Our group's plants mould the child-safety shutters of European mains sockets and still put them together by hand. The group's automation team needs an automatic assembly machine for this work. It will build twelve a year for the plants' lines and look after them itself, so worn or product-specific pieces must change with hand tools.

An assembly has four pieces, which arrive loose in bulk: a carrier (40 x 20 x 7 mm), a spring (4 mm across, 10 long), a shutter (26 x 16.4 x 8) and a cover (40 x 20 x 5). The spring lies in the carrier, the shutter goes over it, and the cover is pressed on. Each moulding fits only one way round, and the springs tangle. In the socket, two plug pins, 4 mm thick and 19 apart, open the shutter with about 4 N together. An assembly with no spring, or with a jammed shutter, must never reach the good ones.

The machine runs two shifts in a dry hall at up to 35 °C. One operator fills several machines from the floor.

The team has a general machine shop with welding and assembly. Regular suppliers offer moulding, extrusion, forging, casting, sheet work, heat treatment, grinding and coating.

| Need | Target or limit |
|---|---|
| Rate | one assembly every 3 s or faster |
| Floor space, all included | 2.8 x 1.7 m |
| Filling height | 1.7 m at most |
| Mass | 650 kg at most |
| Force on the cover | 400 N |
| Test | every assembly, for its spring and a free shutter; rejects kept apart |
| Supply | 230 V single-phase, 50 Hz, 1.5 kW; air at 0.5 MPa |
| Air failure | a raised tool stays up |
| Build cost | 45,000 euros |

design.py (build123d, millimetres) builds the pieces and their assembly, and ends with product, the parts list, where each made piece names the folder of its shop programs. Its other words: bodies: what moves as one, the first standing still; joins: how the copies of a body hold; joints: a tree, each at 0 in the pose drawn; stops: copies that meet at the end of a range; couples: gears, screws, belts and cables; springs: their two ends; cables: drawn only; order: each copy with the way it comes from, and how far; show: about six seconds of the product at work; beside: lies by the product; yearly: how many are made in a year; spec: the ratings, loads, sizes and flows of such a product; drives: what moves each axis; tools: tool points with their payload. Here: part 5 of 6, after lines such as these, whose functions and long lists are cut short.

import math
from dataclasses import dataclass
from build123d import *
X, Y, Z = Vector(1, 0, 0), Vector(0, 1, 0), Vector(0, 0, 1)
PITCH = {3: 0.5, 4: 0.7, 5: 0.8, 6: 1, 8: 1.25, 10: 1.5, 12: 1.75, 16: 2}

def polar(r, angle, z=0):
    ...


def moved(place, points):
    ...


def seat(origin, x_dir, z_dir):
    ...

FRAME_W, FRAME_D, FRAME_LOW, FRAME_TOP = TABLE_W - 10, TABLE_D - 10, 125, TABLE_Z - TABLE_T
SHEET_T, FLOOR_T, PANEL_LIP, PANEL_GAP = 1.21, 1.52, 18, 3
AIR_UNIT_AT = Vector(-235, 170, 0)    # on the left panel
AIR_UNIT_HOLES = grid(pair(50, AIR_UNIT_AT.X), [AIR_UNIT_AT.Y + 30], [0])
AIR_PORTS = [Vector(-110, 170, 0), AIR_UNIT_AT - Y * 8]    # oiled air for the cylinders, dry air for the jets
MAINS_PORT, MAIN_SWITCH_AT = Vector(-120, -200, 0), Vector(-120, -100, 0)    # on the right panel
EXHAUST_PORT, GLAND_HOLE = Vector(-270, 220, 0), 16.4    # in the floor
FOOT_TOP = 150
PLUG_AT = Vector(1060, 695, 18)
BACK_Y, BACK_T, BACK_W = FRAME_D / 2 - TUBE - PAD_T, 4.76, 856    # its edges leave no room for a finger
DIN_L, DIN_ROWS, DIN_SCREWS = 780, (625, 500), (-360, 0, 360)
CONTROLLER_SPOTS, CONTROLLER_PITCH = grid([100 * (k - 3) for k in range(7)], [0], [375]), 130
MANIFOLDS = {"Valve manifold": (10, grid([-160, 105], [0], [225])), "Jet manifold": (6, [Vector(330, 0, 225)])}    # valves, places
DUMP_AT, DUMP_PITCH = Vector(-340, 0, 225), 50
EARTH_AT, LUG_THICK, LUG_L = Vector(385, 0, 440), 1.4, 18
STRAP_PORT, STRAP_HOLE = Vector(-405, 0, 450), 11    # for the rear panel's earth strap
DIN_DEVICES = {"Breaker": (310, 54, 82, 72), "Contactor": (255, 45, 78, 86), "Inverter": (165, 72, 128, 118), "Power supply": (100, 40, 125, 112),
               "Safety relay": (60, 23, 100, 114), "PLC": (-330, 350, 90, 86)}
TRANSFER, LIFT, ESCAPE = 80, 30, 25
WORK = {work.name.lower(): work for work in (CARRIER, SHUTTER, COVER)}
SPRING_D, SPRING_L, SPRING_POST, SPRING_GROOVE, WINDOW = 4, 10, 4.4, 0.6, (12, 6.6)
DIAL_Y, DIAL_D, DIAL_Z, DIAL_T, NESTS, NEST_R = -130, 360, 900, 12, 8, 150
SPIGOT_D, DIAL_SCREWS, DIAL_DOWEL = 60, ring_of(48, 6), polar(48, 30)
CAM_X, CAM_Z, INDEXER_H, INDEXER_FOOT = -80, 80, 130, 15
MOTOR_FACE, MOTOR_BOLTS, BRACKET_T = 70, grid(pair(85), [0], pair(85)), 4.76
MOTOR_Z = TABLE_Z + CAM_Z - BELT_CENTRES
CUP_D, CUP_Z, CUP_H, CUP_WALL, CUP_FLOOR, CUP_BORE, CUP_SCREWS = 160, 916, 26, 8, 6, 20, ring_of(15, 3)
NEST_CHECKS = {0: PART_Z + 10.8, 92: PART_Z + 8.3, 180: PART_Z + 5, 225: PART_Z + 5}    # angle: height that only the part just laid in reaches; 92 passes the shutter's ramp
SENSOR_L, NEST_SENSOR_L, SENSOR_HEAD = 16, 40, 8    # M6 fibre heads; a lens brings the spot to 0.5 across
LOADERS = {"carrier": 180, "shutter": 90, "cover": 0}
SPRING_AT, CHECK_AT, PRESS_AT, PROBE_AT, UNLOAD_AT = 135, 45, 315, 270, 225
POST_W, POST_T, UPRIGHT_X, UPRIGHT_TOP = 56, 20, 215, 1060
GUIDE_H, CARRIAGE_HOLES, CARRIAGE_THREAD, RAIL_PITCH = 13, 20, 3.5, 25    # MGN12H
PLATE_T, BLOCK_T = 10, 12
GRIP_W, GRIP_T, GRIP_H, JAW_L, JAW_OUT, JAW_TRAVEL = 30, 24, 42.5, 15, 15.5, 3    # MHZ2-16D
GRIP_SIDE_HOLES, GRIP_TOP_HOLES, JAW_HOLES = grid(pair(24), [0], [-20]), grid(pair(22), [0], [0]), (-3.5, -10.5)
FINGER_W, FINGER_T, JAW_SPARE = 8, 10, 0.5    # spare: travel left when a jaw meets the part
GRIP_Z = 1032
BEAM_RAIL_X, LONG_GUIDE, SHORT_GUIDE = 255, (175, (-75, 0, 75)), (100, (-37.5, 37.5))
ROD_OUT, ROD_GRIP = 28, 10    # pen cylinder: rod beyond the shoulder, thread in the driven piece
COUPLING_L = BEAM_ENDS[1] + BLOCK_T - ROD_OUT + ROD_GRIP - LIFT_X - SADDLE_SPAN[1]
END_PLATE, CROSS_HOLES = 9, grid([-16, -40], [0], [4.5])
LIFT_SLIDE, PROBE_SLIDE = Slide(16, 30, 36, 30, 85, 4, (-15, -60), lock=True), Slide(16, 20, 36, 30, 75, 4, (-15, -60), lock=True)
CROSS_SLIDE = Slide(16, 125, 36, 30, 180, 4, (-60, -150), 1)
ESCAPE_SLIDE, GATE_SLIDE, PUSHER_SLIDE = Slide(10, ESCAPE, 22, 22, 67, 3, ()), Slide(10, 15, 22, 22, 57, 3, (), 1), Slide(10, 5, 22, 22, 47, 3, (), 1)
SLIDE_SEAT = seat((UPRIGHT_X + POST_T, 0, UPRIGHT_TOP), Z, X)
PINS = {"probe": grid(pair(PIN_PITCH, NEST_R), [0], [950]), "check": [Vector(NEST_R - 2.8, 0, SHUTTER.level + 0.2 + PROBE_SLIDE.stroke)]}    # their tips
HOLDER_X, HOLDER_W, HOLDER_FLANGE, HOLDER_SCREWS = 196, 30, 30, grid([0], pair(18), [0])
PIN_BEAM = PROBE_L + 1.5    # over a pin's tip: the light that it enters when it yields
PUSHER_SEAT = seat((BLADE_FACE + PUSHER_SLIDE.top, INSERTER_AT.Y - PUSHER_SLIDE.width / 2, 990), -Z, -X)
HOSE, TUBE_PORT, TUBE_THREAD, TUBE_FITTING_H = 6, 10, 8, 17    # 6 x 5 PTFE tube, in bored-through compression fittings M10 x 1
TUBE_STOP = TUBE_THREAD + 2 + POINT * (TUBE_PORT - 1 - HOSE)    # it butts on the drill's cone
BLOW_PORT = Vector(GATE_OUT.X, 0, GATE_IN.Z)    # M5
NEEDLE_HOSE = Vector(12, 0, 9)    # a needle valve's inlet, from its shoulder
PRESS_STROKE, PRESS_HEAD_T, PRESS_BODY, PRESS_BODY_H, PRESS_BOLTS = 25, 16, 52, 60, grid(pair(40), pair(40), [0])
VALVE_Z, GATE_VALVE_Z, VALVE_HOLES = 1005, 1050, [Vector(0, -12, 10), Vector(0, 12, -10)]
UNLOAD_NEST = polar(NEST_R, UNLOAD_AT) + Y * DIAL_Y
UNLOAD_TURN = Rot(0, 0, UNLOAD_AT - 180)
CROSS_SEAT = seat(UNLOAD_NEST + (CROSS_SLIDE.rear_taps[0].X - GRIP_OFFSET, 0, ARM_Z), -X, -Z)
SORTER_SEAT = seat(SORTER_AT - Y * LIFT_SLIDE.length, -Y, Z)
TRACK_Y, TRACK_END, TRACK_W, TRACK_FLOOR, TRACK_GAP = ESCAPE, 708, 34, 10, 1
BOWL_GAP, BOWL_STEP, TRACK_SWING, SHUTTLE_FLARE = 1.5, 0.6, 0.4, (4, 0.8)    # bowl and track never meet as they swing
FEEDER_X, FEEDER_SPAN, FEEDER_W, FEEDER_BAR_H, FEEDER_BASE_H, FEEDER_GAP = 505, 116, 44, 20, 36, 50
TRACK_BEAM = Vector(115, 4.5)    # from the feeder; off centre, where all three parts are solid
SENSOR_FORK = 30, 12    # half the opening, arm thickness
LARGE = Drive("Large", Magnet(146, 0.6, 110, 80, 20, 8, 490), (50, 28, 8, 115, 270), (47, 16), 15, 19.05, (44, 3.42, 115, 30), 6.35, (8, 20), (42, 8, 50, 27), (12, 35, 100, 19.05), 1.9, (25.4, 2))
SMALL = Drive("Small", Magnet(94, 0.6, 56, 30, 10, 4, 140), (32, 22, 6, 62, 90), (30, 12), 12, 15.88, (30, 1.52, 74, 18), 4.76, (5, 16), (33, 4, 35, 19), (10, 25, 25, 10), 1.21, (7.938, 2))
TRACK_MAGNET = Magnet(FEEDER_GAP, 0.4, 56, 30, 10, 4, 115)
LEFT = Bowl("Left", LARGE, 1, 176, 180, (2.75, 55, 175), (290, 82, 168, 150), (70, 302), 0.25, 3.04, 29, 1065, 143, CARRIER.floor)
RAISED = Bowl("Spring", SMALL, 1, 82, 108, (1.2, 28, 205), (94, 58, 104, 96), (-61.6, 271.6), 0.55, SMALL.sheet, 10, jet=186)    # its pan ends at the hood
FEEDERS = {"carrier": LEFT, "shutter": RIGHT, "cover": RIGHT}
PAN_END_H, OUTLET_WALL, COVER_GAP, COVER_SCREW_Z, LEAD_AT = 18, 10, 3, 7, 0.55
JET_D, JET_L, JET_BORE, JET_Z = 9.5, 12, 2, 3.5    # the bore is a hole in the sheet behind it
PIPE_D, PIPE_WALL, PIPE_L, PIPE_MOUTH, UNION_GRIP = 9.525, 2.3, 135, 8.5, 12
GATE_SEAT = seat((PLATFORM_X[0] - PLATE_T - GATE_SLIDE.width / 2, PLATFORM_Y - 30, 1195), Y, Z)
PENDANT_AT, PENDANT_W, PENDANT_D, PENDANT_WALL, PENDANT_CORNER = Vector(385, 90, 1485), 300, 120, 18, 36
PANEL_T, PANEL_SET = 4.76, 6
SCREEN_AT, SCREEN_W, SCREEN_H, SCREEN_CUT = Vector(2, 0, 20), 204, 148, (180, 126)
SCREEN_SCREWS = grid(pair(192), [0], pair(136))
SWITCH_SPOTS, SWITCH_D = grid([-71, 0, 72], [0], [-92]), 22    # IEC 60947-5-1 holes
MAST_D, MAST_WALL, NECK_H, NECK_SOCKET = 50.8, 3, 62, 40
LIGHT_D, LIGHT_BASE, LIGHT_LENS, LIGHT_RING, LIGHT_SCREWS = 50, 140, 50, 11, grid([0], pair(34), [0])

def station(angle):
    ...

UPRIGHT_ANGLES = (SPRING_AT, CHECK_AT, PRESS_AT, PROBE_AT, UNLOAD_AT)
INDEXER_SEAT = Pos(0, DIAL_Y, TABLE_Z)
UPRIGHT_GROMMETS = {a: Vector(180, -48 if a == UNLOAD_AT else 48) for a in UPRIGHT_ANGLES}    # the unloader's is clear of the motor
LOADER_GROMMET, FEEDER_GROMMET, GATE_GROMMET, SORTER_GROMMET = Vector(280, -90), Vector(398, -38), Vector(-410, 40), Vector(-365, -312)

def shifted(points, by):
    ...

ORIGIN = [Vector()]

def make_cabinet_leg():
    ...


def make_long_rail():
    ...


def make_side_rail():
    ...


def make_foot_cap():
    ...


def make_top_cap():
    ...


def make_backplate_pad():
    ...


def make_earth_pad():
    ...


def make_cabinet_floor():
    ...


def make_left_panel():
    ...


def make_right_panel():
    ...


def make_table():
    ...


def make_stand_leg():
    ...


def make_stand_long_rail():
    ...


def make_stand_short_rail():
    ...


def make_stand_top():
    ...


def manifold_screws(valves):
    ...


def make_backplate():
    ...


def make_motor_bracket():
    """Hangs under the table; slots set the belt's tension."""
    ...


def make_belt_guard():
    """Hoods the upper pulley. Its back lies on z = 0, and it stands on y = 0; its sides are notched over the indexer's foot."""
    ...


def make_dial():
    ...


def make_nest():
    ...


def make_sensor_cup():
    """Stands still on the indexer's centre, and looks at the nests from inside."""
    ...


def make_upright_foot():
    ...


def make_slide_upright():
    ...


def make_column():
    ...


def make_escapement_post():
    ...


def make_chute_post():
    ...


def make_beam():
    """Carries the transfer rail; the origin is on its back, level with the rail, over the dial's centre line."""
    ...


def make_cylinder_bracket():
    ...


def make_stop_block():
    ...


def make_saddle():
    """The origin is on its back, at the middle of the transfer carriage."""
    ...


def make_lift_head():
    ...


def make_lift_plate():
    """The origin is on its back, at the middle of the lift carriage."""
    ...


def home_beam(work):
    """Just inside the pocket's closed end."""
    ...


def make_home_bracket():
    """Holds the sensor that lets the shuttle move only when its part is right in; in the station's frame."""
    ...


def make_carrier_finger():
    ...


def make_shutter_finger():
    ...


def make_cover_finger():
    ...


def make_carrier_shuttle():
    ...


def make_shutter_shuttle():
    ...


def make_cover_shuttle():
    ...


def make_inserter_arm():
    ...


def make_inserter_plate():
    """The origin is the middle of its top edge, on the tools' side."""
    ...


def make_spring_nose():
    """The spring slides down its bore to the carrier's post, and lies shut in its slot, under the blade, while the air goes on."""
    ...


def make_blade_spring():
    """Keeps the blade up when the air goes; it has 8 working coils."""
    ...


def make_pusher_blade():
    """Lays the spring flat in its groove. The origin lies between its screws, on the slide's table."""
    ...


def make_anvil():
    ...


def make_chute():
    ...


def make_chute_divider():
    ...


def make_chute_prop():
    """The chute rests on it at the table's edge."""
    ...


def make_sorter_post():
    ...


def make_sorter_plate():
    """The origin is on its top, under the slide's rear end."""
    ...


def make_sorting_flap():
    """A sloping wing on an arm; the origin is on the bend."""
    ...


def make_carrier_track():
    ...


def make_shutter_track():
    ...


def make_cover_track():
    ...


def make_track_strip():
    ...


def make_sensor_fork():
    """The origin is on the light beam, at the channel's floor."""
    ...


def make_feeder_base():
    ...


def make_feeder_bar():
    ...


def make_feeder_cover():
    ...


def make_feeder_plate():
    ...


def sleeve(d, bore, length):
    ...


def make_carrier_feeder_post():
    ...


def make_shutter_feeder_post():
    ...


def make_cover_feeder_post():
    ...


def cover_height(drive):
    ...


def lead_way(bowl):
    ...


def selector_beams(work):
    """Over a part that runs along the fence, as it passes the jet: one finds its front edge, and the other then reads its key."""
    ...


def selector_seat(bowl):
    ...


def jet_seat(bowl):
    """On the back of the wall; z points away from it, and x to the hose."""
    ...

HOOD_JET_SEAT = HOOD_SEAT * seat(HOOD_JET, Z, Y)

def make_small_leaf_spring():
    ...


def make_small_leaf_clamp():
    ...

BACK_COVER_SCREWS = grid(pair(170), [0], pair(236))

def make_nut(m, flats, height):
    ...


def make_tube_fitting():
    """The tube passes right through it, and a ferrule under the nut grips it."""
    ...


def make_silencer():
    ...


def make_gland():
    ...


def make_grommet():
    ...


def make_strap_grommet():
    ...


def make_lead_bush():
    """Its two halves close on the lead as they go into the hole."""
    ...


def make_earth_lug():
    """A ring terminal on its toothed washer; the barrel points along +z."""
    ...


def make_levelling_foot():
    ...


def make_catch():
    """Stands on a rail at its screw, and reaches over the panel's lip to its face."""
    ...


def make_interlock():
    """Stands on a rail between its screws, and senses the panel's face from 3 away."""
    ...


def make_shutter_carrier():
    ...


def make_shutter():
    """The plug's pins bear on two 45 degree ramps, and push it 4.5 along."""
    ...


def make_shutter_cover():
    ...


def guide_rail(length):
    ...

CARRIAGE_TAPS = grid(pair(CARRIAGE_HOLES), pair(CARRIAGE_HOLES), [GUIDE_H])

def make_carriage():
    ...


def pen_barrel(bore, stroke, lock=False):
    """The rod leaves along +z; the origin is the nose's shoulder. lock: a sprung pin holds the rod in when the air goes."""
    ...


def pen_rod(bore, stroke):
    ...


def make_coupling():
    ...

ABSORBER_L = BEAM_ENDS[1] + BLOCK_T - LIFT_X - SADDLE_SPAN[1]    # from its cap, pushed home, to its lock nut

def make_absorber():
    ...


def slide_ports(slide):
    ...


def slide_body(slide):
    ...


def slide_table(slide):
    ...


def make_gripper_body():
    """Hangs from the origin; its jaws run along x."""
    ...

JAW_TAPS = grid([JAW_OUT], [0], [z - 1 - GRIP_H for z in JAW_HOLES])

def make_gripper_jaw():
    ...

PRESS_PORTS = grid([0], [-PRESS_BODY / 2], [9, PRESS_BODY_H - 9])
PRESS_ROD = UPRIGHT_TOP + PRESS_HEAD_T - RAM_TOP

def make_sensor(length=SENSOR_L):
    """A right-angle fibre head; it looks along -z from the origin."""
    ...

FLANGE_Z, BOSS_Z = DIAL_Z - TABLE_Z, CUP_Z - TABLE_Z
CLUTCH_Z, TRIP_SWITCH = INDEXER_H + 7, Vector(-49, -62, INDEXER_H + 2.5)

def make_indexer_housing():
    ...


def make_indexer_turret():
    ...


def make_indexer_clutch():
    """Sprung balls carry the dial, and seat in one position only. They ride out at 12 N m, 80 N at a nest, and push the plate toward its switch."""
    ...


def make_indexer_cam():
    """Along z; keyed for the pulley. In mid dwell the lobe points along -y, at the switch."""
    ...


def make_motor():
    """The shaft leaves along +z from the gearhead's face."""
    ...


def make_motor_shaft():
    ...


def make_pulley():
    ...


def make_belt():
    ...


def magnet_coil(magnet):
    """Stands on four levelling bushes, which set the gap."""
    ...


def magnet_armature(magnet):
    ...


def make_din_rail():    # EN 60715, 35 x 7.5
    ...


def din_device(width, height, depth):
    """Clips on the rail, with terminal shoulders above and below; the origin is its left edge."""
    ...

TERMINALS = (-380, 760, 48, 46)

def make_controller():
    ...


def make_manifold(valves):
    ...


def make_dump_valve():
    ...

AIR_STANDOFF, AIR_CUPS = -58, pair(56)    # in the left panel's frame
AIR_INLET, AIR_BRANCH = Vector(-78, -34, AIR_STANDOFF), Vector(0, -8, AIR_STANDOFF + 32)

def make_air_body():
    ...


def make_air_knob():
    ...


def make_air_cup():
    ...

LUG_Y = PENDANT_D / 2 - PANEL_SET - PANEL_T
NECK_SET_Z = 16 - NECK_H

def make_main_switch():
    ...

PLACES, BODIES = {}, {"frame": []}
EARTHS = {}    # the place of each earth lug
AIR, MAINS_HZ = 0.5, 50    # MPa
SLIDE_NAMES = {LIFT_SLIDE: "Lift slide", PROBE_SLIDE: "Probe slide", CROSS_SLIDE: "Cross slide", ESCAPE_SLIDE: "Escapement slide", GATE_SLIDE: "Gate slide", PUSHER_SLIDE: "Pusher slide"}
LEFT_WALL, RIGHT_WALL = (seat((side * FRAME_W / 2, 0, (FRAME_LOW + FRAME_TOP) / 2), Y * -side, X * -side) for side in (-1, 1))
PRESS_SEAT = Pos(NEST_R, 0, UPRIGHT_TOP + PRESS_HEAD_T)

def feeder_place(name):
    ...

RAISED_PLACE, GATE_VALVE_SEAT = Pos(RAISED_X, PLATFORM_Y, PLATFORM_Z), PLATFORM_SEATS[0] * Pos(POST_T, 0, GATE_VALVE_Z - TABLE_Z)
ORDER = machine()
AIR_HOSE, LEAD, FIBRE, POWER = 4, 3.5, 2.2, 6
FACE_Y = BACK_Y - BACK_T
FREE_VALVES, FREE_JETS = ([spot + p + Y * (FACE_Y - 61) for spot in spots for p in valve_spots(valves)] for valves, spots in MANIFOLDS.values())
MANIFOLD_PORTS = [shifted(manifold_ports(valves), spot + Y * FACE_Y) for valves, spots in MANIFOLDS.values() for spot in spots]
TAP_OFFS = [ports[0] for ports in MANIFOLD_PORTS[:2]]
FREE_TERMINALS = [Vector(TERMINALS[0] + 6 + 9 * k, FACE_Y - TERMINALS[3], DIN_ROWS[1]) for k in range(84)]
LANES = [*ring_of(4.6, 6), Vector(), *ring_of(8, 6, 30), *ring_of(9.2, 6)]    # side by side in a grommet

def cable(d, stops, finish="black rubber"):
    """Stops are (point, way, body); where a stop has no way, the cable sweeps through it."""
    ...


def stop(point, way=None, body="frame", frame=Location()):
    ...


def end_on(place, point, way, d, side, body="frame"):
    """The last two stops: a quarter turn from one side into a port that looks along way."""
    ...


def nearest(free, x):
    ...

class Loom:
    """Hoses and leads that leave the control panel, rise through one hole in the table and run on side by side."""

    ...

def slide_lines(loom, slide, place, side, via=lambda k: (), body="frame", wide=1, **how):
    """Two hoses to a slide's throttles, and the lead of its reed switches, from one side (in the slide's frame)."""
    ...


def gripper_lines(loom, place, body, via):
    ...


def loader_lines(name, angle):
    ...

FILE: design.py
def feeder_lines(name, angle):
    frame, track, bowl, place = station(angle), f"{name} track", FEEDERS[name], feeder_place(name)
    loom = Loom(frame, FEEDER_GROMMET)
    coil = Vector(FEEDER_X, TRACK_Y - 0.4 * TRACK_MAGNET.width, WORK[name].feeder_z)
    loom.add(POWER, CONTROLLER_OUTLETS, [loom.at((440, -45, 845)), loom.at(coil - Y * 18, Y), loom.at(coil, Y)])
    beside = frame * Pos(coil - Y * 6)
    earth_wire([stop((-4, 0, -2), -X, frame=beside), stop((-26, 0, -14), None, frame=beside)], f"{name} base", d=1.5)
    earth_wire([lug(f"{name} bar", track, 1), stop((30, 0, 16), None, frame=beside), stop((0, 0, 8), None, frame=beside), stop((-28, 0, -10), None, frame=beside)], f"{name} base", d=1.5)
    for way in (1, -1):
        head = TRACK_BEAM + (FEEDER_X, TRACK_Y, WORK[name].floor + way * (sum(SENSOR_FORK) + 4))
        loom.lead(loom.at((470, -50, 800 + 6 * way)), loom.at((590, -35, 835 + 25 * way)), *end_on(frame * Pos(head), Y * -4.5, -Y, 2 * FIBRE, -Z, track), d=FIBRE)
    sag = [loom.at((470, -48, 800)), loom.at((690, -130, 715) if bowl is LEFT else (590, -20, 770))]
    loom.add(POWER, CONTROLLER_OUTLETS, [*sag, *bowl_lead(name, bowl, place)])
    home = frame * Pos(home_beam(WORK[name]) + Z * SENSOR_HEAD / 2)
    loom.lead(loom.at((375, 10, 835)), loom.at((320, 50, 892)), loom.at((268, 72, 945)), *end_on(home, Y * 4.5, Y, 4 * FIBRE, X), d=FIBRE)
    dish, body = place * Pos(0, 0, bowl.drive.top), f"{name} bowl"

    def round_the_pan(k):
        """The jet's hose and the selector's two fibres run side by side, in front of the drive and over the pan's rim."""
        rim, lift = bowl.pan[2], 3.5 * k
        outside = [stop(polar(bowl.r + 85, bowl.angle(back), z + lift), None, "frame", place) for back, z in ((-25, 125), (25, 180))]
        return [loom.at((490, -20, 790 + lift)), *outside, *(stop(polar(bowl.pan[0] + out, bowl.angle(bowl.jet - back), z + lift), None, on, dish)
                                                            for out, back, z, on in ((22, 68, 20, "frame"), (16, 42, rim - 45, "frame"), (-6, 26, rim + 2, body)))]

    over = stop(polar(bowl.r + 4, bowl.angle(bowl.jet - 18), bowl.height + 7), None, body, dish)
    loom.hose(loom.valve(FREE_JETS)[0], *round_the_pan(0), over, *end_on(dish * jet_seat(bowl), NEEDLE_HOSE + Z * JET_L, X, AIR_HOSE, Y * bowl.hand, body))
    for k, beam in enumerate(selector_beams(WORK[name])):
        loom.lead(*round_the_pan(k + 1), *end_on(dish * selector_seat(bowl), beam + (4.5, 0, SENSOR_HEAD / 2), X, (2 + k) * FIBRE, Y * bowl.hand, body), d=FIBRE)


def lug(name, body="frame", way=-1):
    """A stop at an earth lug's barrel: way is -1 into it, 1 out of it."""
    return stop((0, -2.8, LUG_L), Z * way, body, EARTHS[name])


def earth_wire(stops, name, d=2.5):
    cable(d, [*stops, lug(name)], "green rubber")


def bowl_lead(name, bowl, place):
    """In through the cover to the magnet's coil, where its earth core branches off to the base; a strap bonds the disc."""
    drive, way = bowl.drive, lead_way(bowl)
    z = Z * (drive.deck - drive.step + LEAD_AT * cover_height(drive))
    stops = [stop(way * r + z, -way, "frame", place) for r in (bowl.r + 20, bowl.r - 6, drive.magnet.coil / 2 / abs(way.X))]
    base = f"{name} bowl base"
    split, over = stop(way * (drive.magnet.coil / 2 / abs(way.X) + 6) + z, None, "frame", place)[0], stop((0, -28, LUG_L + 14), None, frame=EARTHS[base])
    earth_wire([stop(split, over[0] - split), over], base, d=1.5)
    earth_wire([lug(f"{name} bowl disc", f"{name} bowl", 1), stop((0, -drive.magnet.height / 2, LUG_L + 12), None, frame=EARTHS[base])], base, d=1.5)
    return stops


def valve_lines(loom, place):
    """Air and current for a valve that stands by its cylinder."""
    loom.hose(nearest(TAP_OFFS, place.position.X), *end_on(place, (11, 17.5, 0), Y, AIR_HOSE + 1, -Z))
    loom.lead(*end_on(place, (11, 12, -50), Y, LEAD + 1, -Z))


def upright_loom(angle):
    rise = [(222, -48, 800), (258, -10, 835)] if angle == UNLOAD_AT else [(218, 46, 815)]
    return Loom(station(angle), UPRIGHT_GROMMETS[angle], *((point, None) for point in rise), ((252, 34, 900), Z))


def station_lines():
    looms = {angle: upright_loom(angle) for angle in UPRIGHT_ANGLES}
    for angle, slide in ((SPRING_AT, LIFT_SLIDE), (CHECK_AT, PROBE_SLIDE), (PROBE_AT, PROBE_SLIDE), (UNLOAD_AT, LIFT_SLIDE)):
        loom = looms[angle]
        slide_lines(loom, slide, station(angle) * SLIDE_SEAT, -X, lambda k: [loom.at((256 + 6 * (k - 1), 54, 950), Z)])
    for name, angle, top in (("check", CHECK_AT, 1165), ("probe", PROBE_AT, 1125)):
        loom, head = looms[angle], Vector(HOLDER_X + BLOCK_T / 2 + 4, 4.5, PINS[name][0].Z + PIN_BEAM)
        loom.lead(loom.at((250, 62, 1040), Z), loom.at((228, 52, top), -X, name), *end_on(station(angle), head, Y, 4 * FIBRE, Z, name), d=FIBRE)
    loom, body = looms[SPRING_AT], "spring inserter"
    slide_lines(loom, PUSHER_SLIDE, loom.frame * PUSHER_SEAT, -X, lambda k: [loom.at((240 - 6 * k, 64, 1060), Z), loom.at((185, 10, 1155 + 14 * k), (-1, -1, 0), body)], body)
    loom, valve = looms[PRESS_AT], station(PRESS_AT) * Pos(UPRIGHT_X + POST_T, 0, VALVE_Z)
    valve_lines(loom, valve)
    loom.lead(loom.at((235, 52, 1040)), *end_on(loom.frame * PRESS_SEAT, (0, PRESS_BODY / 2, 30), Y, LEAD + 2, X))
    for k, port in enumerate(PRESS_PORTS):
        cable(AIR_HOSE, [stop((22, -6, 10 - 20 * k), X, frame=valve), loom.at((278 + 6 * k, -30, 1040)), *end_on(loom.frame * PRESS_SEAT, port - Y * 16, -Y, AIR_HOSE + 1, X)])
    loom = looms[UNLOAD_AT]
    slide_lines(loom, CROSS_SLIDE, CROSS_SEAT, -Z, lambda k: [loom.at((238 - 5 * k, 64, 1060), Z), stop(((-215, -135, -175)[k], -255, 1160), (k % 2 - 1, 1, 0), "unload lift")], "unload lift")
    hand = Pos(UNLOAD_NEST + Z * GRIP_Z) * UNLOAD_TURN
    gripper_lines(loom, hand, "unload transfer", lambda k: [loom.at((222 - 5 * k, 64, 1060), Z), stop((-140, -250, 1185 + 6 * k), Y, "unload lift"), stop((-74 + 5 * k, -178, 1085), -Z, "unload transfer")])
    for switch in (Vector(CAM_X, -84, CAM_Z + 26), TRIP_SWITCH):    # the dwell switch and the clutch's
        looms[PROBE_AT].lead(stop((15, -275, 850)), *end_on(INDEXER_SEAT, switch, -Y, LEAD + 2, X), alone=True)
    loom = Loom(Location(), SORTER_GROMMET, ((-350, -345, 800), None))
    slide_lines(loom, LIFT_SLIDE, SORTER_SEAT, -Z, wide=1.9)
    loom = Loom(Location(), GATE_GROMMET, ((-405, 70, 930), Z))
    valve_lines(loom, GATE_VALVE_SEAT)
    for k, port in enumerate(slide_ports(GATE_SLIDE)):
        cable(AIR_HOSE, [stop((22, -6, 10 - 20 * k), X, frame=GATE_VALVE_SEAT), stop((-432 - 6 * k, 110, 1100)), *end_on(GATE_SEAT, port + Y * 16, Y, AIR_HOSE, -Z)])
    loom.lead(*end_on(GATE_SEAT, (5 - GATE_SLIDE.length, GATE_SLIDE.width / 2, GATE_SLIDE.height - 3), Y, LEAD + 2, -Z))
    loom.hose(loom.valve(FREE_JETS)[0], stop((-440, 100, 1130)), *end_on(GATE_SEAT * seat(BLOW_PORT, Y, Z), NEEDLE_HOSE, X, AIR_HOSE + 2, -Z))
    dish, inlet = RAISED_PLACE * Pos(0, 0, SMALL.top), NEEDLE_HOSE + Z * JET_L
    behind = [[stop((-436 - 5 * k, 150, 1120)), stop((-385, 240 + 5 * k, 1250))] for k in (0, 1)]
    loom.hose(loom.valve(FREE_JETS)[0], *behind[0], stop(polar(106, 105, -20), None, "spring bowl", dish), stop(inlet, -X, "spring bowl", dish * jet_seat(RAISED)))
    loom.hose(loom.valve(FREE_JETS)[0], *behind[1], *(stop(polar(118, angle, z), None, "spring bowl", dish) for angle, z in ((90, -40), (45, 20))), *end_on(dish * HOOD_JET_SEAT, inlet, X, AIR_HOSE, Z, "spring bowl"))
    loom.add(POWER, CONTROLLER_OUTLETS, [stop((-445, 120, 1150)), stop((-452, 160, 1280)), *bowl_lead("spring", RAISED, RAISED_PLACE)])
    loom = Loom(Pos(0, DIAL_Y), Vector())
    for angle, z in NEST_CHECKS.items():
        loom.lead(stop((4, 0, CUP_Z + 10), Z, frame=station(angle)), stop((25, 0, CUP_Z + 32), X, frame=station(angle)), stop((CUP_D / 2 - CUP_WALL - 0.2 - SENSOR_HEAD, 0, z), X, frame=station(angle)), d=FIBRE)


def spring_tubes():
    """Springs queue from the bowl's pipe down to the gate, and are blown from there to the inserter's nose one at a time."""
    union, body = PLACES["Tube union"][0], "spring inserter"
    nose, inlet, outlet = PLACES["Tube fitting"]

    def fitting(place, way, on="frame"):
        return [stop(Z * z, Z * way, on, place) for z in (-TUBE_STOP, TUBE_FITTING_H + 8)[::way]]

    cable(HOSE, [*(stop(Z * z, Z, "spring bowl", union) for z in (10, 10 + UNION_GRIP + 2)), stop((-488, 188, 1375)), *fitting(inlet, -1)], "clear")
    beside = [stop(point, None, on, station(SPRING_AT)) for point, on in (((268, -40, 1092), "frame"), ((185, -74, 1088), "frame"), ((80, -62, 1076), body), ((34, -24, 1030), body))]
    cable(HOSE, [*fitting(outlet, 1), stop((-350, 195, 1112)), stop((-230, 105, 1098)), *beside, *fitting(nose, -1, body)], "clear")


def pendant_lines():
    loom, back = Loom(Pos(PENDANT_AT.X, PENDANT_AT.Y), Vector()), Pos(PENDANT_AT + Y * (-LUG_Y - PANEL_T))
    neck = PENDANT_AT.Z - PENDANT_W / 2 + PENDANT_WALL
    rears = [spot + Y * 45 for spot in SWITCH_SPOTS]
    for k, (d, stops) in enumerate([(LEAD, [stop((0, 88, -20), Z, frame=back), stop(PENDANT_AT + Z * (PENDANT_W / 2 - 30), Z), stop(PENDANT_AT + Z * (PENDANT_W / 2 + LIGHT_BASE - 10), Z)]),
                                    (AIR_HOSE, end_on(back, SCREEN_AT + (-30, 34, -20), Y, 6, -Z)),
                                    *((LEAD, [stop((0.5 * rear.X + 16 * (not rear.X), 84, -98), None, frame=back), stop(rear, -Y, frame=back)]) for rear in rears)]):
        loom.lead(loom.at(LANES[k] + Z * (neck - 6), Z), *stops, d=d)
    handle = Pos(PENDANT_AT + (PENDANT_W / 2 + 25, -28, -4 - 81))
    cable(2.5, [stop((0, -12.5, 10), -Z, frame=handle), stop((2, -16, -120), None, frame=handle), stop((-18, 0, -270), Y, frame=handle), stop((-22, 16, -120), None, frame=handle), stop((0, 12.5, 10), Z, frame=handle)])


def terminal(device, offset, end):
    """On a device's upper (1) or lower (-1) terminal shoulder."""
    x, _, height, depth = DIN_DEVICES[device]
    return Vector(x + offset, FACE_Y - 0.7 * depth, DIN_ROWS[0] + 0.4 * end * height)


def link(d, a, b, out, finish="black rubber"):
    """A wire from one terminal to another, clear of the devices' fronts."""
    cable(d, [stop(a, -Y), *(stop((p.X + 0.25 * (q.X - p.X), FACE_Y - out, p.Z + 0.25 * (q.Z - p.Z))) for p, q in ((a, b), (b, a))), stop(b, Y)], finish)


CONTROLLER_OUTLETS = [spot + (12, FACE_Y - 100, -47) for spot in CONTROLLER_SPOTS]


def panel_lines():
    gland, switch = moved(RIGHT_WALL, [MAINS_PORT, MAIN_SWITCH_AT + Z * 45])
    fork = (gland + switch) / 2 - X * 70
    cable(9, [stop(PLUG_AT, -X), stop((900, 660, 4.5)), stop((620, 330, 4.5)), stop(gland + (70, 0, -70)), stop(gland + X * 28, -X), stop(gland - X * 20, -X), stop(fork, Z), stop(switch - Z * 6, X)])
    cable(7, [stop(switch + Z * 6, -X), stop((372, 150, 470), Z), stop((350, 185, 575)), stop(terminal("Breaker", 36, -1), Y)])
    earth_wire([stop(fork, Z), stop((385, 190, 440)), stop((394, 275, 505))], "backplate")    # the cord's earth core
    for name, x, way in (("backplate", 400, [(388, 258, 498), (391, 295, 492)]), ("frame", 400, [(360, 200, 420)]), ("table", 400, [(340, 170, 600)]),
                         ("front panel", 400, [(330, 60, 400), (380, -230, 260), (400, -320, 450)]),    # slack, to set the panel down
                         ("rear panel", -400, [(-395, 245, 475)])):
        ends = [stop(STRAP_PORT + Y * y, Y) for y in (FACE_Y - 10, BACK_Y + 14)] * (name == "rear panel")
        earth_wire([stop(nearest(FREE_TERMINALS, x), -Y), *map(stop, way), *ends], name)
    switch = moved(PLACES["Interlock switch"][0], [Vector(0, -5, 15)])[0]
    cable(LEAD, [stop(nearest(FREE_TERMINALS, 60), -Y), stop((50, 100, 540)), stop(switch + (0, 80, -30)), stop(switch, -Y)])
    for spot in CONTROLLER_SPOTS:    # run signal and set point
        link(LEAD, nearest(FREE_TERMINALS, spot.X), spot + (22, FACE_Y - 100, 32), 128)
    link(4, terminal("Breaker", 36, 1), terminal("Contactor", 12, 1), 110)
    link(4, terminal("Breaker", 18, 1), terminal("Power supply", 20, 1), 150)
    link(4, terminal("Contactor", 30, -1), terminal("Inverter", 20, -1), 145)
    link(4, terminal("Power supply", 28, -1), terminal("PLC", 320, -1), 140)
    link(4, terminal("Power supply", 10, 1), terminal("Safety relay", 6, 1), 130)
    link(4, terminal("Safety relay", 16, 1), terminal("Contactor", 32, 1), 160)
    link(4, terminal("PLC", 335, 1), terminal("Inverter", 50, 1), 170)
    link(4, terminal("Safety relay", 12, -1), nearest(FREE_TERMINALS, 0), 130)
    link(8, terminal("PLC", 60, -1), nearest(FREE_TERMINALS, -150), 115)
    inlets = [spot + (-12, FACE_Y - 100, 47) for spot in CONTROLLER_SPOTS]
    link(POWER, terminal("Contactor", 12, -1), inlets[-1] + X * 24, 150)
    for a, b in zip(inlets[1:], inlets):
        link(POWER, a, b + X * 24, 140)
    for spot in (spot for _, spots in MANIFOLDS.values() for spot in spots):
        link(POWER, nearest(FREE_TERMINALS, spot.X - 70), spot + (0, FACE_Y - 49, 55), 165)
    link(LEAD, nearest(FREE_TERMINALS, DUMP_AT.X), DUMP_AT + Y * (FACE_Y - 86), 150)
    box = Vector(CAM_X + 75, DIAL_Y + MOTOR_FACE - 130, MOTOR_Z)
    cable(8, [stop(terminal("Inverter", 52, -1), -Y), stop((180, 20, 600)), stop(box + X * 50, -X), stop(box, -X)])
    cable(POWER, [stop(terminal("Contactor", 21, -1), -Y), stop((210, 10, 600)), stop(box + (60, -14, 0), -X), stop(box - Y * 14, -X)])    # brake
    air, (port, dry_port) = LEFT_WALL * Pos(AIR_UNIT_AT), moved(LEFT_WALL, AIR_PORTS)
    inlet = moved(air, [AIR_INLET])[0]
    cable(10, [stop((inlet.X - 60, 100, 5), -Y), stop((inlet.X - 20, inlet.Y + 110, 5), -Y), stop((inlet.X, inlet.Y, 120), Z), stop(inlet, Z)])    # from the works' air main
    dump = DUMP_AT + Y * (FACE_Y - 25)
    cable(8, [stop((66, 0, AIR_STANDOFF), X, frame=air), stop(port - X * 8, X), stop(port + X * 25, X), stop((-400, 100, 380)), *end_on(Pos(dump), X * -32, -X, 8, -Y)])
    cable(8, [stop(AIR_BRANCH, Z, frame=air), stop(dry_port + X * 25, X), stop((-330, -150, 380)), stop((150, 60, 200)), *end_on(Pos(MANIFOLD_PORTS[2][0]), ORIGIN[0], -Y, 12, -X)])
    valves, spots = MANIFOLDS["Valve manifold"]
    ends = [dump + (32, 14, 0), *(spot + (side * (manifold_screws(valves)[1].X + 8), FACE_Y - 11, 0) for spot in spots for side in (-1, 1))]
    for z in (12, -12):    # supply and exhaust
        for a, b in (ends[:2], ends[2:4]):
            cable(8, [stop(a + Z * z, X), stop(b + Z * z, X)])
    cable(10, [stop(MANIFOLD_PORTS[0][1], -Y), stop(EXHAUST_PORT + Z * (FRAME_LOW - FLOOR_T + 14), -Z)])


panel_lines()
for loader_name, loader_angle in LOADERS.items():
    loader_lines(loader_name, loader_angle)
    feeder_lines(loader_name, loader_angle)
station_lines()
spring_tubes()
pendant_lines()

# ================================================================ list of pieces

WHITE, CREAM, GREEN, GREY = "#e6e4dc paint", "#e4dfc6 paint", "#0c7a5c paint", "#b4b2ad paint"
ALUMINIUM, MILD, SHEET, STAINLESS, TOOL = "aluminium 6061-T6", "mild steel S235", "steel DC01", "stainless steel 304", "tool steel O1"


def made(material, finish, names, **more):
    return {name: {"folder": name.lower().replace(" ", "_"), "material": material, "finish": finish, **more} for name in names.split(", ")}


def each_bowl(parts, bowls="Left Right Spring"):
    return ", ".join(f"{bowl} bowl {part}" for bowl in bowls.split() for part in parts.split(", "))


def each_work(parts):
    return ", ".join(f"{work.name} {part}" for work in WORK.values() for part in parts.split(", "))


def threads(m, points, way, length, male=False, pitch=None):
    return [{"male": male, "d": m, "pitch": pitch or PITCH[m], "from": list(Vector(p)), "to": list(Vector(p) + way * length)} for p in points]


def bought(name, material, finish, grams, *tapped, **more):
    return {"bought": name, "material": material, "finish": finish, "grams": grams, **({"threads": sum(tapped, [])} if tapped else {}), **more}


def pen_cylinder(kind, bore, stroke, grams, lock=False):
    name = f"pen cylinder, {bore} bore, {stroke} stroke, with {'end lock, ' * lock}throttles and 2 reed switches 24 V"
    return {f"{kind} cylinder": bought(name, "stainless steel", "stainless steel", grams, threads(10, ORIGIN, Z, 8, True, 1)),
            f"{kind} rod": bought(name, "stainless steel", "chrome", grams / 4, threads(5, [Z * ROD_OUT], -Z, ROD_GRIP, True))}


def slide_unit(slide):
    name = f"pneumatic slide table cylinder, {slide.bore} bore, {slide.stroke} stroke, with {'end lock, ' * slide.lock}throttles and 2 reed switches 24 V"
    grams = round(slide.width * slide.top * slide.length / 500)
    return {f"{SLIDE_NAMES[slide]} body": bought(name, "aluminium", "#d6d3c6 paint", grams, *[threads(slide.screw, slide.underside, Z, 7)] * bool(slide.base_taps)),
            f"{SLIDE_NAMES[slide]} table": bought(name, "aluminium", "#d6d3c6 paint", round(grams / 2), threads(slide.screw, slide.front_taps + slide.rear_taps, -Z, 2 * slide.screw),
                                                 threads(slide.screw, slide.end_taps, -X, END_PLATE - 1))}


def guide_unit(kind, length):
    name = f"miniature linear guide MGN12H, rail {length} long"
    return {f"{kind} rail": bought(name, "steel", "steel", round(0.65 * length)), f"{kind} carriage": bought(name, "steel", "steel", 54, threads(3, CARRIAGE_TAPS, -Z, CARRIAGE_THREAD))}


def magnet_unit(kind, power, grams):
    name = f"vibrator magnet with armature, 230 V {power} VA"
    return {f"{kind} magnet": bought(name, "steel", "#7a5a2a paint", grams), f"{kind} armature": bought(name, "steel", "blackened steel", grams / 8)}


INDEXER = "globoidal cam indexer gearbox, 80 mm, 8 stops, 270 degrees, 12 N m torque limiter, 24 V switches"
MOTOR = "induction motor 3 x 230 V 200 W 1400 rpm with gearhead 15:1, spring-applied brake and thermal switch"
PRESS = "compact cylinder, 40 bore, 25 stroke, with end lock, throttles and 2 reed switches 24 V"
GRIPPER = "parallel gripper cylinder, 16 bore, 6 stroke, with reed switch 24 V"
AIR_UNIT, CASE, SCREEN = "air filter, regulator, dry branch and lubricator G1/4, 1 MPa", "cantilever control box 300 x 300 x 120 with handles and swivel", "touchscreen 7 inch 24 V 8 W"
LIGHT = "LED stack light 50 mm, 3 tiers, 24 V 3 W"
STANDARDS = {"Cap screw": "ISO4762", "Button screw": "ISO7380", "Set screw": "ISO4026", "Stud": "ROD", "Dowel": "ISO2338", "Nut": "ISO4032", "Lock nut": "ISO7040", "Clinch stud": "STUD",
             "Clinch nut": "CLINCH"}

PIECES = {
    **made(MILD, WHITE, "Cabinet leg, Long rail, Side rail, Foot cap, Top cap, Backplate pad, Earth pad, Stand leg, Stand long rail, Stand short rail, Stand top, Mast, Mast flange"),
    **made(SHEET, WHITE, "Cabinet floor, Door panel, Left panel, Right panel"),
    **made(MILD, "nickel", "Table"),
    **made(MILD, "zinc steel", "Backplate"),
    **made(MILD, "blackened steel", "Motor bracket, Feeder base, Large spring block, Small spring block, Large leaf clamp, Small leaf clamp"),
    **made(ALUMINIUM, "aluminium", "Dial, Sensor cup, Upright foot, Slide upright, Press upright, Column, Escapement post, Chute post, Platform post, Platform, Beam, Cylinder bracket, "
           "Stop block, Saddle, Lift head, Lift plate, Probe arm, Inserter arm, Probe holder, Check holder, Inserter plate, Gate plate, Press head, Unload arm, Gripper block, Sorter post, "
           "Sorter plate, Sensor fork, Feeder bar, Feeder plate, Large hub, Small hub, " + each_work("feeder post")),
    **made(TOOL, "steel", "Nest, Probe pin, Pusher blade, Gate shuttle, Punch, Anvil, " + each_work("finger, shuttle")),
    **made("steel C45", "nickel", "Ram, Spring nose, Gate block"),
    **made("spring steel", "blackened steel", "Large leaf spring, Small leaf spring, " + each_bowl("leaf spring", "Left Spring")),
    **made("spring steel", "steel", "Probe spring, Check spring, Blade spring"),
    **made(STAINLESS, "stainless steel", "Belt guard, Chute, Chute divider, Chute prop, Sorting flap, Track strip, Spring pipe, Spring ledge, Spring hood, Hood riser, Hood cheek, "
           "Air jet, Wiper, Outlet clip, Home bracket, Stripper, " + each_work("track, selector") + ", " + each_bowl("outlet, gusset, strut, outer track, fence", "Left Right")),
    **made(STAINLESS, GREY, each_bowl("floor, wall, spiral, pan floor, pan wall", "Spring")),
    **made(STAINLESS, GREY, "Right bowl wall, " + each_bowl("pan wall", "Left Right"), inside=GREEN),
    **made(STAINLESS, GREEN, "Left bowl wall, " + each_bowl("floor, spiral, pan floor, pan end, deflector", "Left Right")),
    **made("cast iron", "black paint", each_bowl("base")),
    **made(ALUMINIUM, "black paint", each_bowl("disc")),
    **made(SHEET, CREAM, "Feeder cover, " + each_bowl("cover")),
    **made("aluminium 5052-H32", "aluminium", "Pendant panel, Pendant back"),
    **{name: {"bought": f"{STANDARDS[kind]} {size}"} for name in PLACES for kind, _, size in [name.rpartition(" ")] if kind in STANDARDS},
    "E clip": {"bought": "DIN6799 5"},
    "Cable gland": {"bought": "GLAND M16"},
    "Gland nut": bought("gland lock nut M16x1.5", "PA6", "black plastic", 2, threads(16, ORIGIN, Z, 5, pitch=1.5)),
    "Grommet": bought("cable grommet for a 28 hole", "rubber", "black rubber", 3),
    "Strap grommet": bought("cable grommet for an 11 hole", "rubber", "black rubber", 1),
    "Lead bush": bought("strain relief cable grommet, grips a 6 lead, for a 12.7 hole", "PA6", "black plastic", 1),
    "Earth lug": bought("earth ring terminal M4 with toothed lock washer", "brass", "brass", 1.5),
    "Mains plug": bought("mains plug CEE 7/7, 230 V 16 A", "PVC", "black plastic", 45),
    "Levelling foot": bought("levelling foot M16", "steel", "#4a4744 paint", 490, threads(16, [Z * 40], Z, FOOT_TOP - 40, True)),
    "Door pull": bought("recessed snap-in pull", "ABS", "chrome", 10),
    "Door pull cup": bought("recessed snap-in pull", "ABS", "black plastic", 12),
    "Magnet catch": bought("magnet catch 40 N", "ABS", "white plastic", 25),
    "Shutter carrier": bought("socket shutter carrier, the customer's part", "PA6", "#1f4fb4 plastic", 2, prop=True),
    "Shutter": bought("socket shutter, the customer's part", "PA6", "#1f4fb4 plastic", 3, prop=True),
    "Shutter cover": bought("socket shutter cover, the customer's part", "PA6", "#1f4fb4 plastic", 1.5, prop=True),
    "Shutter spring": bought("socket shutter spring, 0.3 wire, the customer's part", "spring steel", "steel", 0.1, prop=True),
    "Interlock switch": bought("inductive safety switch 24 V", "PA6", "yellow plastic", 40),
    "Blow fitting": bought("push-in elbow with needle valve, M5 for 4 hose", "brass", "nickel", 8, threads(5, ORIGIN, -Z, 4.5, True)),
    "Tube fitting": bought("bored-through compression fitting M10x1 for 6 tube", "brass", "nickel", 14, threads(TUBE_PORT, ORIGIN, -Z, TUBE_THREAD - 1, True, 1)),
    "Tube union": bought("compression union, clamps a 3/8 inch pipe and a 6 tube", "brass", "nickel", 28),
    "Pin bush": bought("PTFE-lined plain bearing bush 6 x 8 x 10, ISO 3547", "bronze", "steel", 1.6),
    "Silencer": bought("bulkhead exhaust silencer with oil trap, M16x1.5", "PA6", "black plastic", 30, threads(16, ORIGIN, -Z, 14, True, 1.5)),
    **guide_unit("Transfer", LONG_GUIDE[0]), **guide_unit("Lift", SHORT_GUIDE[0]),
    **pen_cylinder("Transfer", 16, TRANSFER, 90), **pen_cylinder("Lift", 12, LIFT, 60, lock=True),
    **{name: piece for slide in SLIDE_NAMES for name, piece in slide_unit(slide).items()},
    "Floating joint": bought("floating joint M5", "steel", "zinc steel", 25, threads(5, ORIGIN, -Z, 8, True), threads(5, [Z * COUPLING_L], -Z, 12)),
    "Shock absorber": bought("shock absorber M8x1 with lock nut", "steel", "blackened steel", 20, threads(8, [Z * 8], Z, ABSORBER_L - 8, True, 1)),
    "Gripper body": bought(GRIPPER, "aluminium", "aluminium", 95, threads(4, GRIP_TOP_HOLES, -Z, 8)),
    "Gripper jaw": bought(GRIPPER, "steel", "steel", 10, threads(3, JAW_TAPS, -X, 5)),
    "Press cylinder": bought(PRESS, "aluminium", "aluminium", 280),
    "Press rod": bought(PRESS, "steel", "chrome", 100, threads(8, [Z * -PRESS_ROD], -Z, 10, True)),
    "Solenoid valve": bought("solenoid valve 5/2, 24 V 3 W", "aluminium", "#d6d3c6 paint", 220),
    "Press valve": bought("solenoid valve 5/2, 24 V 3 W, with regulator module and locking knob", "aluminium", "#d6d3c6 paint", 300),
    "Fibre sensor": bought("through-beam fibre-optic sensor head M6", "brass", "nickel", 8, threads(6, ORIGIN, -Z, SENSOR_L, True)),
    "Spot sensor": bought("coaxial fibre-optic sensor head M6 with spot lens", "brass", "nickel", 8, threads(6, ORIGIN, -Z, SENSOR_L, True)),
    "Nest sensor": bought("coaxial fibre-optic sensor head M6, 40 long, with spot lens", "brass", "nickel", 12, threads(6, ORIGIN, -Z, NEST_SENSOR_L, True)),
    "Indexer housing": bought(INDEXER, "cast iron", "#1c1c22 paint", 13000, threads(4, shifted(CUP_SCREWS, Z * BOSS_Z), -Z, 10)),
    "Indexer turret": bought(INDEXER, "steel", "steel", 3000),
    "Indexer clutch": bought(INDEXER, "steel", "steel", 1100, threads(6, shifted(DIAL_SCREWS, Z * FLANGE_Z), -Z, FLANGE_Z - CLUTCH_Z)),
    "Indexer cam": bought(INDEXER, "steel", "steel", 3000),
    "Gearmotor": bought(MOTOR, "aluminium", "grey paint", 7800, threads(8, [Vector(p.X, p.Z) for p in MOTOR_BOLTS], -Z, 18)),
    "Gearmotor shaft": bought(MOTOR, "steel", "steel", 150),
    "Pulley": bought("timing pulley HTD 5M, 24 teeth, keyed 15 bore", "aluminium", "aluminium", 60, threads(4, [(14, 0, 12)], -X, 6.5)),
    "Belt": bought("timing belt HTD 460-5M-15", "rubber", "black rubber", 30),
    **magnet_unit("Large", 120, 2800), **magnet_unit("Small", 30, 320), **magnet_unit("Track", 18, 200),

    **{f"{d.name} rubber foot": bought(f"rubber mount M{d.foot[2]}, 45 Shore", "rubber", "black rubber", 2 * d.foot[0], threads(d.foot[2], ORIGIN, -Z, 20, True),
                                       threads(d.foot[2], [Z * d.foot[1]], Z, 1.5 * d.foot[2], True)) for d in (LARGE, SMALL)},
    "DIN rail": bought("DIN rail 35 x 7.5", "steel", "zinc steel", 260),
    "Breaker": bought("circuit breaker with 30 mA residual current trip, 2 poles, 230 V 10 A, DIN clip", "PA6", "white plastic", 300),
    "Main switch": bought("lockable main switch 22 mm, 2 poles, 230 V 20 A", "PA6", "yellow plastic", 110, threads(SWITCH_D, ORIGIN, -Z, 45, True, 1)),
    "Contactor": bought("contactor 230 V 12 A, coil 24 V, DIN clip", "PA6", "dark grey plastic", 350),
    "Inverter": bought("inverter 230 V 400 W, DIN clip", "ABS", "dark grey plastic", 900),
    "Power supply": bought("power supply 230 V to 24 V 150 W, DIN clip", "aluminium", "aluminium", 600),
    "Safety relay": bought("two-channel safety relay 24 V, DIN clip", "PA6", "yellow plastic", 200),
    "PLC": bought("PLC 24 V, 80 inputs, 48 outputs, RS-485, DIN clip", "ABS", "#cfcabb plastic", 1500),
    "Terminal strip": bought("terminal blocks with earth bar, 24 V fuses and fibre amplifiers, DIN clip", "PA6", "grey plastic", 1500),
    "Feeder controller": bought("vibratory feeder controller 230 V 3 A, set over RS-485", "aluminium", "black paint", 550),
    **{name: bought(f"manifold with {valves} solenoid valves 5/2, 24 V 2.5 W each", "aluminium", "aluminium", 160 * valves) for name, (valves, _) in MANIFOLDS.items()},
    "Dump valve": bought("soft-start dump valve 3/2 with pressure switch, 24 V 3 W", "aluminium", "aluminium", 400),
    "Air unit body": bought(AIR_UNIT, "aluminium", "#3f86c8 paint", 500, threads(5, shifted(AIR_UNIT_HOLES, -AIR_UNIT_AT), -Z, 12)),
    "Air unit knob": bought(AIR_UNIT, "POM", "black plastic", 60),
    "Air unit cup": bought(AIR_UNIT, "PC", "#e8e4dc plastic", 70),
    "Pendant case": bought(CASE, "aluminium", "aluminium", 2400, threads(4, shifted(BACK_COVER_SCREWS, Y * LUG_Y), -Y, 8), threads(4, shifted(LIGHT_SCREWS, Z * PENDANT_W / 2), -Z, 10)),
    "Pendant corner": bought(CASE, "PA6", "#2c2a2c plastic", 20),
    "Pendant handle": bought(CASE, "aluminium", "aluminium", 180),
    "Pendant neck": bought(CASE, "aluminium", "#d2d0ca paint", 700, *(threads(8, [polar(MAST_D / 2, a, NECK_SET_Z + 6)], polar(1, a), 16) for a in (50, 130))),
    "Touchscreen": bought(SCREEN, "ABS", "#1d1d24 plastic", 550, threads(3, SCREEN_SCREWS, -Y, 6)),
    "Touchscreen glass": bought(SCREEN, "glass", "#9fd4ee plastic", 40),
    "Selector switch": bought("selector switch 22 mm, 24 V", "PA6", "black plastic", 40, threads(SWITCH_D, ORIGIN, -Z, 45, True, 1)),
    "Stop button": bought("emergency stop button 22 mm, 2 break contacts, 24 V", "PA6", "#c0203c plastic", 55, threads(SWITCH_D, ORIGIN, -Z, 45, True, 1)),
    "Switch nut": bought("switch ring nut M22x1", "PA6", "black plastic", 3, threads(SWITCH_D, ORIGIN, Z, 6, pitch=1)),
    "Light base": bought(LIGHT, "ABS", "white plastic", 120),
    "Light ring": bought(LIGHT, "ABS", "white plastic", 10),
    "Green lens": bought(LIGHT, "PC", "#35d060 plastic", 30),
    "Amber lens": bought(LIGHT, "PC", "#e07018 plastic", 30),
    "Red lens": bought(LIGHT, "PC", "#c01830 plastic", 30),
}


def beat(seconds, shake, **moves):
    move = {body: value for axis, value in moves.items() for body in BODIES if body.startswith((*LOADERS, "unload")) and body.endswith(axis)}
    move.update({f"{name} bowl": bowl.twist * shake for name, bowl in {**FEEDERS, "spring": RAISED}.items()}, **{f"{name} track": TRACK_SWING * shake for name in LOADERS})
    return {"move": move, "seconds": seconds}


def also(step, others):
    step["move"].update(others)
    return step


def tools(down):
    return {"spring inserter": LIFT_SLIDE.stroke * down, "check": PROBE_SLIDE.stroke * down, "press": PRESS_STROKE * down, "probe": PROBE_SLIDE.stroke * down}


GRIP = JAW_TRAVEL - JAW_SPARE
SHOW = [beat(0.4, 1, escapement=ESCAPE),
        also(beat(0.5, -1, lift=LIFT), {**tools(1), "spring gate": GATE_SLIDE.stroke}),
        also(beat(0.3, 1, jaw=GRIP), {"spring pusher": PUSHER_SLIDE.stroke, "spring gate": 0}),
        also(beat(0.5, -1, lift=0), tools(0)),
        also(beat(0.8, 1, transfer=TRANSFER, escapement=0), {"unload transfer": CROSS_SLIDE.stroke, "spring pusher": 0, "sorting flap": LIFT_SLIDE.stroke}),
        also(beat(0.5, -1, lift=LIFT), {"unload lift": 0}),
        beat(0.3, 1, jaw=0),
        beat(0.5, -1, lift=0),
        also(beat(0.8, 1, transfer=0), {"sorting flap": 0}),
        also(beat(1, 0), {"dial": 360 / NESTS})]


JET_MOUTHS = [list(p) for p in moved(PLACES["Air jet"][0], [NEEDLE_HOSE + (-1, 0, JET_L), Z * -0.7])]
JET_FLOW = {"of": "air", "bar": 10 * AIR, "in": JET_MOUTHS[0], "out": JET_MOUTHS[1], "bore": 1.5}


def copies(name, shape):
    return [place * shape for place in PLACES[name]]


if __name__ == "__main__":
    assembly = Compound(children=[
        *copies("Cabinet leg", make_cabinet_leg()),  # Cabinet leg
        *copies("Foot cap", make_foot_cap()),  # Foot cap
        *copies("Long rail", make_long_rail()),  # Long rail
        *copies("Side rail", make_side_rail()),  # Side rail
        *copies("Top cap", make_top_cap()),  # Top cap
        *copies("Backplate pad", make_backplate_pad()),  # Backplate pad
        *copies("Earth pad", make_earth_pad()),  # Earth pad
        *copies("Cabinet floor", make_cabinet_floor()),  # Cabinet floor
        *copies("Left panel", make_left_panel()),  # Left panel
        *copies("Right panel", make_right_panel()),  # Right panel
        *copies("Levelling foot", make_levelling_foot()),  # Levelling foot
        *copies("Earth lug", make_earth_lug()),  # Earth lug
        *copies("Magnet catch", make_catch()),  # Magnet catch
        *copies("Interlock switch", make_interlock()),  # Interlock switch
        *copies("Backplate", make_backplate()),  # Backplate
        *copies("DIN rail", make_din_rail()),  # DIN rail
        *copies("Breaker", din_device(*DIN_DEVICES["Breaker"][1:])),  # Breaker
        *copies("Contactor", din_device(*DIN_DEVICES["Contactor"][1:])),  # Contactor
        *copies("Inverter", din_device(*DIN_DEVICES["Inverter"][1:])),  # Inverter
        *copies("Power supply", din_device(*DIN_DEVICES["Power supply"][1:])),  # Power supply
        *copies("Safety relay", din_device(*DIN_DEVICES["Safety relay"][1:])),  # Safety relay
        *copies("PLC", din_device(*DIN_DEVICES["PLC"][1:])),  # PLC
        *copies("Terminal strip", din_device(*TERMINALS[1:])),  # Terminal strip
        *copies("Feeder controller", make_controller()),  # Feeder controller
        *copies("Valve manifold", make_manifold(MANIFOLDS["Valve manifold"][0])),  # Valve manifold
        *copies("Jet manifold", make_manifold(MANIFOLDS["Jet manifold"][0])),  # Jet manifold
        *copies("Dump valve", make_dump_valve()),  # Dump valve
        *copies("Table", make_table()),  # Table
        *copies("Grommet", make_grommet()),  # Grommet
        *copies("Strap grommet", make_strap_grommet()),  # Strap grommet
        *copies("Cable gland", make_gland()),  # Cable gland
        *copies("Gland nut", make_nut(16, 22, 5)),  # Gland nut
        *copies("Silencer", make_silencer()),  # Silencer
        *copies("Main switch", make_main_switch()),  # Main switch
        *copies("Air unit body", make_air_body()),  # Air unit body
        *copies("Air unit knob", make_air_knob()),  # Air unit knob
        *copies("Air unit cup", make_air_cup()),  # Air unit cup
        *copies("Upright foot", make_upright_foot()),  # Upright foot
        *copies("Anvil", make_anvil()),  # Anvil
        *copies("Indexer housing", make_indexer_housing()),  # Indexer housing
        *copies("Indexer turret", make_indexer_turret()),  # Indexer turret
        *copies("Indexer clutch", make_indexer_clutch()),  # Indexer clutch
        *copies("Indexer cam", make_indexer_cam()),  # Indexer cam
        *copies("Motor bracket", make_motor_bracket()),  # Motor bracket
        *copies("Gearmotor", make_motor()),  # Gearmotor
        *copies("Gearmotor shaft", make_motor_shaft()),  # Gearmotor shaft
        *copies("Pulley", make_pulley()),  # Pulley
        *copies("Belt", make_belt()),  # Belt
        *copies("Belt guard", make_belt_guard()),  # Belt guard
        *copies("Dial", make_dial()),  # Dial
        *copies("Nest", make_nest()),  # Nest
        *copies("Shutter carrier", make_shutter_carrier()),  # Shutter carrier
        *copies("Shutter spring", sleeve(SPRING_D, SPRING_D - 0.6, SPRING_L)),  # Shutter spring
        *copies("Shutter", make_shutter()),  # Shutter
        *copies("Sensor cup", make_sensor_cup()),  # Sensor cup
        *copies("Fibre sensor", make_sensor()),  # Fibre sensor
        *copies("Spot sensor", make_sensor()),  # Spot sensor
        *copies("Nest sensor", make_sensor(NEST_SENSOR_L)),  # Nest sensor
        *copies("Stand leg", make_stand_leg()),  # Stand leg
        *copies("Stand long rail", make_stand_long_rail()),  # Stand long rail
        *copies("Stand short rail", make_stand_short_rail()),  # Stand short rail
        *copies("Stand top", make_stand_top()),  # Stand top
        *copies("Escapement post", make_escapement_post()),  # Escapement post
        *copies("Escapement slide body", slide_body(ESCAPE_SLIDE)),  # Escapement slide body
        *copies("Escapement slide table", slide_table(ESCAPE_SLIDE)),  # Escapement slide table
        *copies("Carrier shuttle", make_carrier_shuttle()),  # Carrier shuttle
        *copies("Feeder base", make_feeder_base()),  # Feeder base
        *copies("Feeder bar", make_feeder_bar()),  # Feeder bar
        *copies("Track magnet", magnet_coil(TRACK_MAGNET)),  # Track magnet
        *copies("Track armature", magnet_armature(TRACK_MAGNET)),  # Track armature
        *copies("Small leaf spring", make_small_leaf_spring()),  # Small leaf spring
        *copies("Small leaf clamp", make_small_leaf_clamp()),  # Small leaf clamp
        *copies("Feeder cover", make_feeder_cover()),  # Feeder cover
        *copies("Lead bush", make_lead_bush()),  # Lead bush
        *copies("Carrier feeder post", make_carrier_feeder_post()),  # Carrier feeder post
        *copies("Feeder plate", make_feeder_plate()),  # Feeder plate
        *copies("Carrier track", make_carrier_track()),  # Carrier track
        *copies("Track strip", make_track_strip()),  # Track strip
        *copies("Sensor fork", make_sensor_fork()),  # Sensor fork
        *copies("Home bracket", make_home_bracket()),  # Home bracket
        *copies("Column", make_column()),  # Column
        *copies("Beam", make_beam()),  # Beam
        *copies("Transfer rail", guide_rail(LONG_GUIDE[0])),  # Transfer rail
        *copies("Transfer carriage", make_carriage()),  # Transfer carriage
        *copies("Saddle", make_saddle()),  # Saddle
        *copies("Floating joint", make_coupling()),  # Floating joint
        *copies("Stop block", make_stop_block()),  # Stop block
        *copies("Shock absorber", make_absorber()),  # Shock absorber
        *copies("Cylinder bracket", make_cylinder_bracket()),  # Cylinder bracket
        *copies("Transfer cylinder", pen_barrel(16, TRANSFER)),  # Transfer cylinder
        *copies("Transfer rod", pen_rod(16, TRANSFER)),  # Transfer rod
        *copies("Lift rail", guide_rail(SHORT_GUIDE[0])),  # Lift rail
        *copies("Lift carriage", make_carriage()),  # Lift carriage
        *copies("Lift plate", make_lift_plate()),  # Lift plate
        *copies("Lift head", make_lift_head()),  # Lift head
        *copies("Lift cylinder", pen_barrel(12, LIFT, lock=True)),  # Lift cylinder
        *copies("Lift rod", pen_rod(12, LIFT)),  # Lift rod
        *copies("Gripper body", make_gripper_body()),  # Gripper body
        *copies("Gripper jaw", make_gripper_jaw()),  # Gripper jaw
        *copies("Carrier finger", make_carrier_finger()),  # Carrier finger
        *copies("Shutter shuttle", make_shutter_shuttle()),  # Shutter shuttle
        *copies("Shutter feeder post", make_shutter_feeder_post()),  # Shutter feeder post
        *copies("Shutter track", make_shutter_track()),  # Shutter track
        *copies("Shutter finger", make_shutter_finger()),  # Shutter finger
        *copies("Cover shuttle", make_cover_shuttle()),  # Cover shuttle
        *copies("Shutter cover", make_shutter_cover()),  # Shutter cover
        *copies("Cover feeder post", make_cover_feeder_post()),  # Cover feeder post
        *copies("Cover track", make_cover_track()),  # Cover track
        *copies("Cover finger", make_cover_finger()),  # Cover finger
        *copies("Chute", make_chute()),  # Chute
        *copies("Chute divider", make_chute_divider()),  # Chute divider
        *copies("Chute prop", make_chute_prop()),  # Chute prop
        *copies("Chute post", make_chute_post()),  # Chute post
        *copies("Sorter post", make_sorter_post()),  # Sorter post
        *copies("Sorter plate", make_sorter_plate()),  # Sorter plate
        *copies("Lift slide body", slide_body(LIFT_SLIDE)),  # Lift slide body
        *copies("Lift slide table", slide_table(LIFT_SLIDE)),  # Lift slide table
        *copies("Sorting flap", make_sorting_flap()),  # Sorting flap
        *copies("Slide upright", make_slide_upright()),  # Slide upright
        *copies("Inserter plate", make_inserter_plate()),  # Inserter plate
        *copies("Pusher slide body", slide_body(PUSHER_SLIDE)),  # Pusher slide body
        *copies("Pusher slide table", slide_table(PUSHER_SLIDE)),  # Pusher slide table
        *copies("Pusher blade", make_pusher_blade()),  # Pusher blade
        *copies("Spring nose", make_spring_nose()),  # Spring nose
        *copies("Blade spring", make_blade_spring()),  # Blade spring
        *copies("Tube fitting", make_tube_fitting()),  # Tube fitting
        *copies("Inserter arm", make_inserter_arm()),  # Inserter arm
        *copies("Probe slide body", slide_body(PROBE_SLIDE)),  # Probe slide body
        *copies("Probe slide table", slide_table(PROBE_SLIDE)),  # Probe slide table
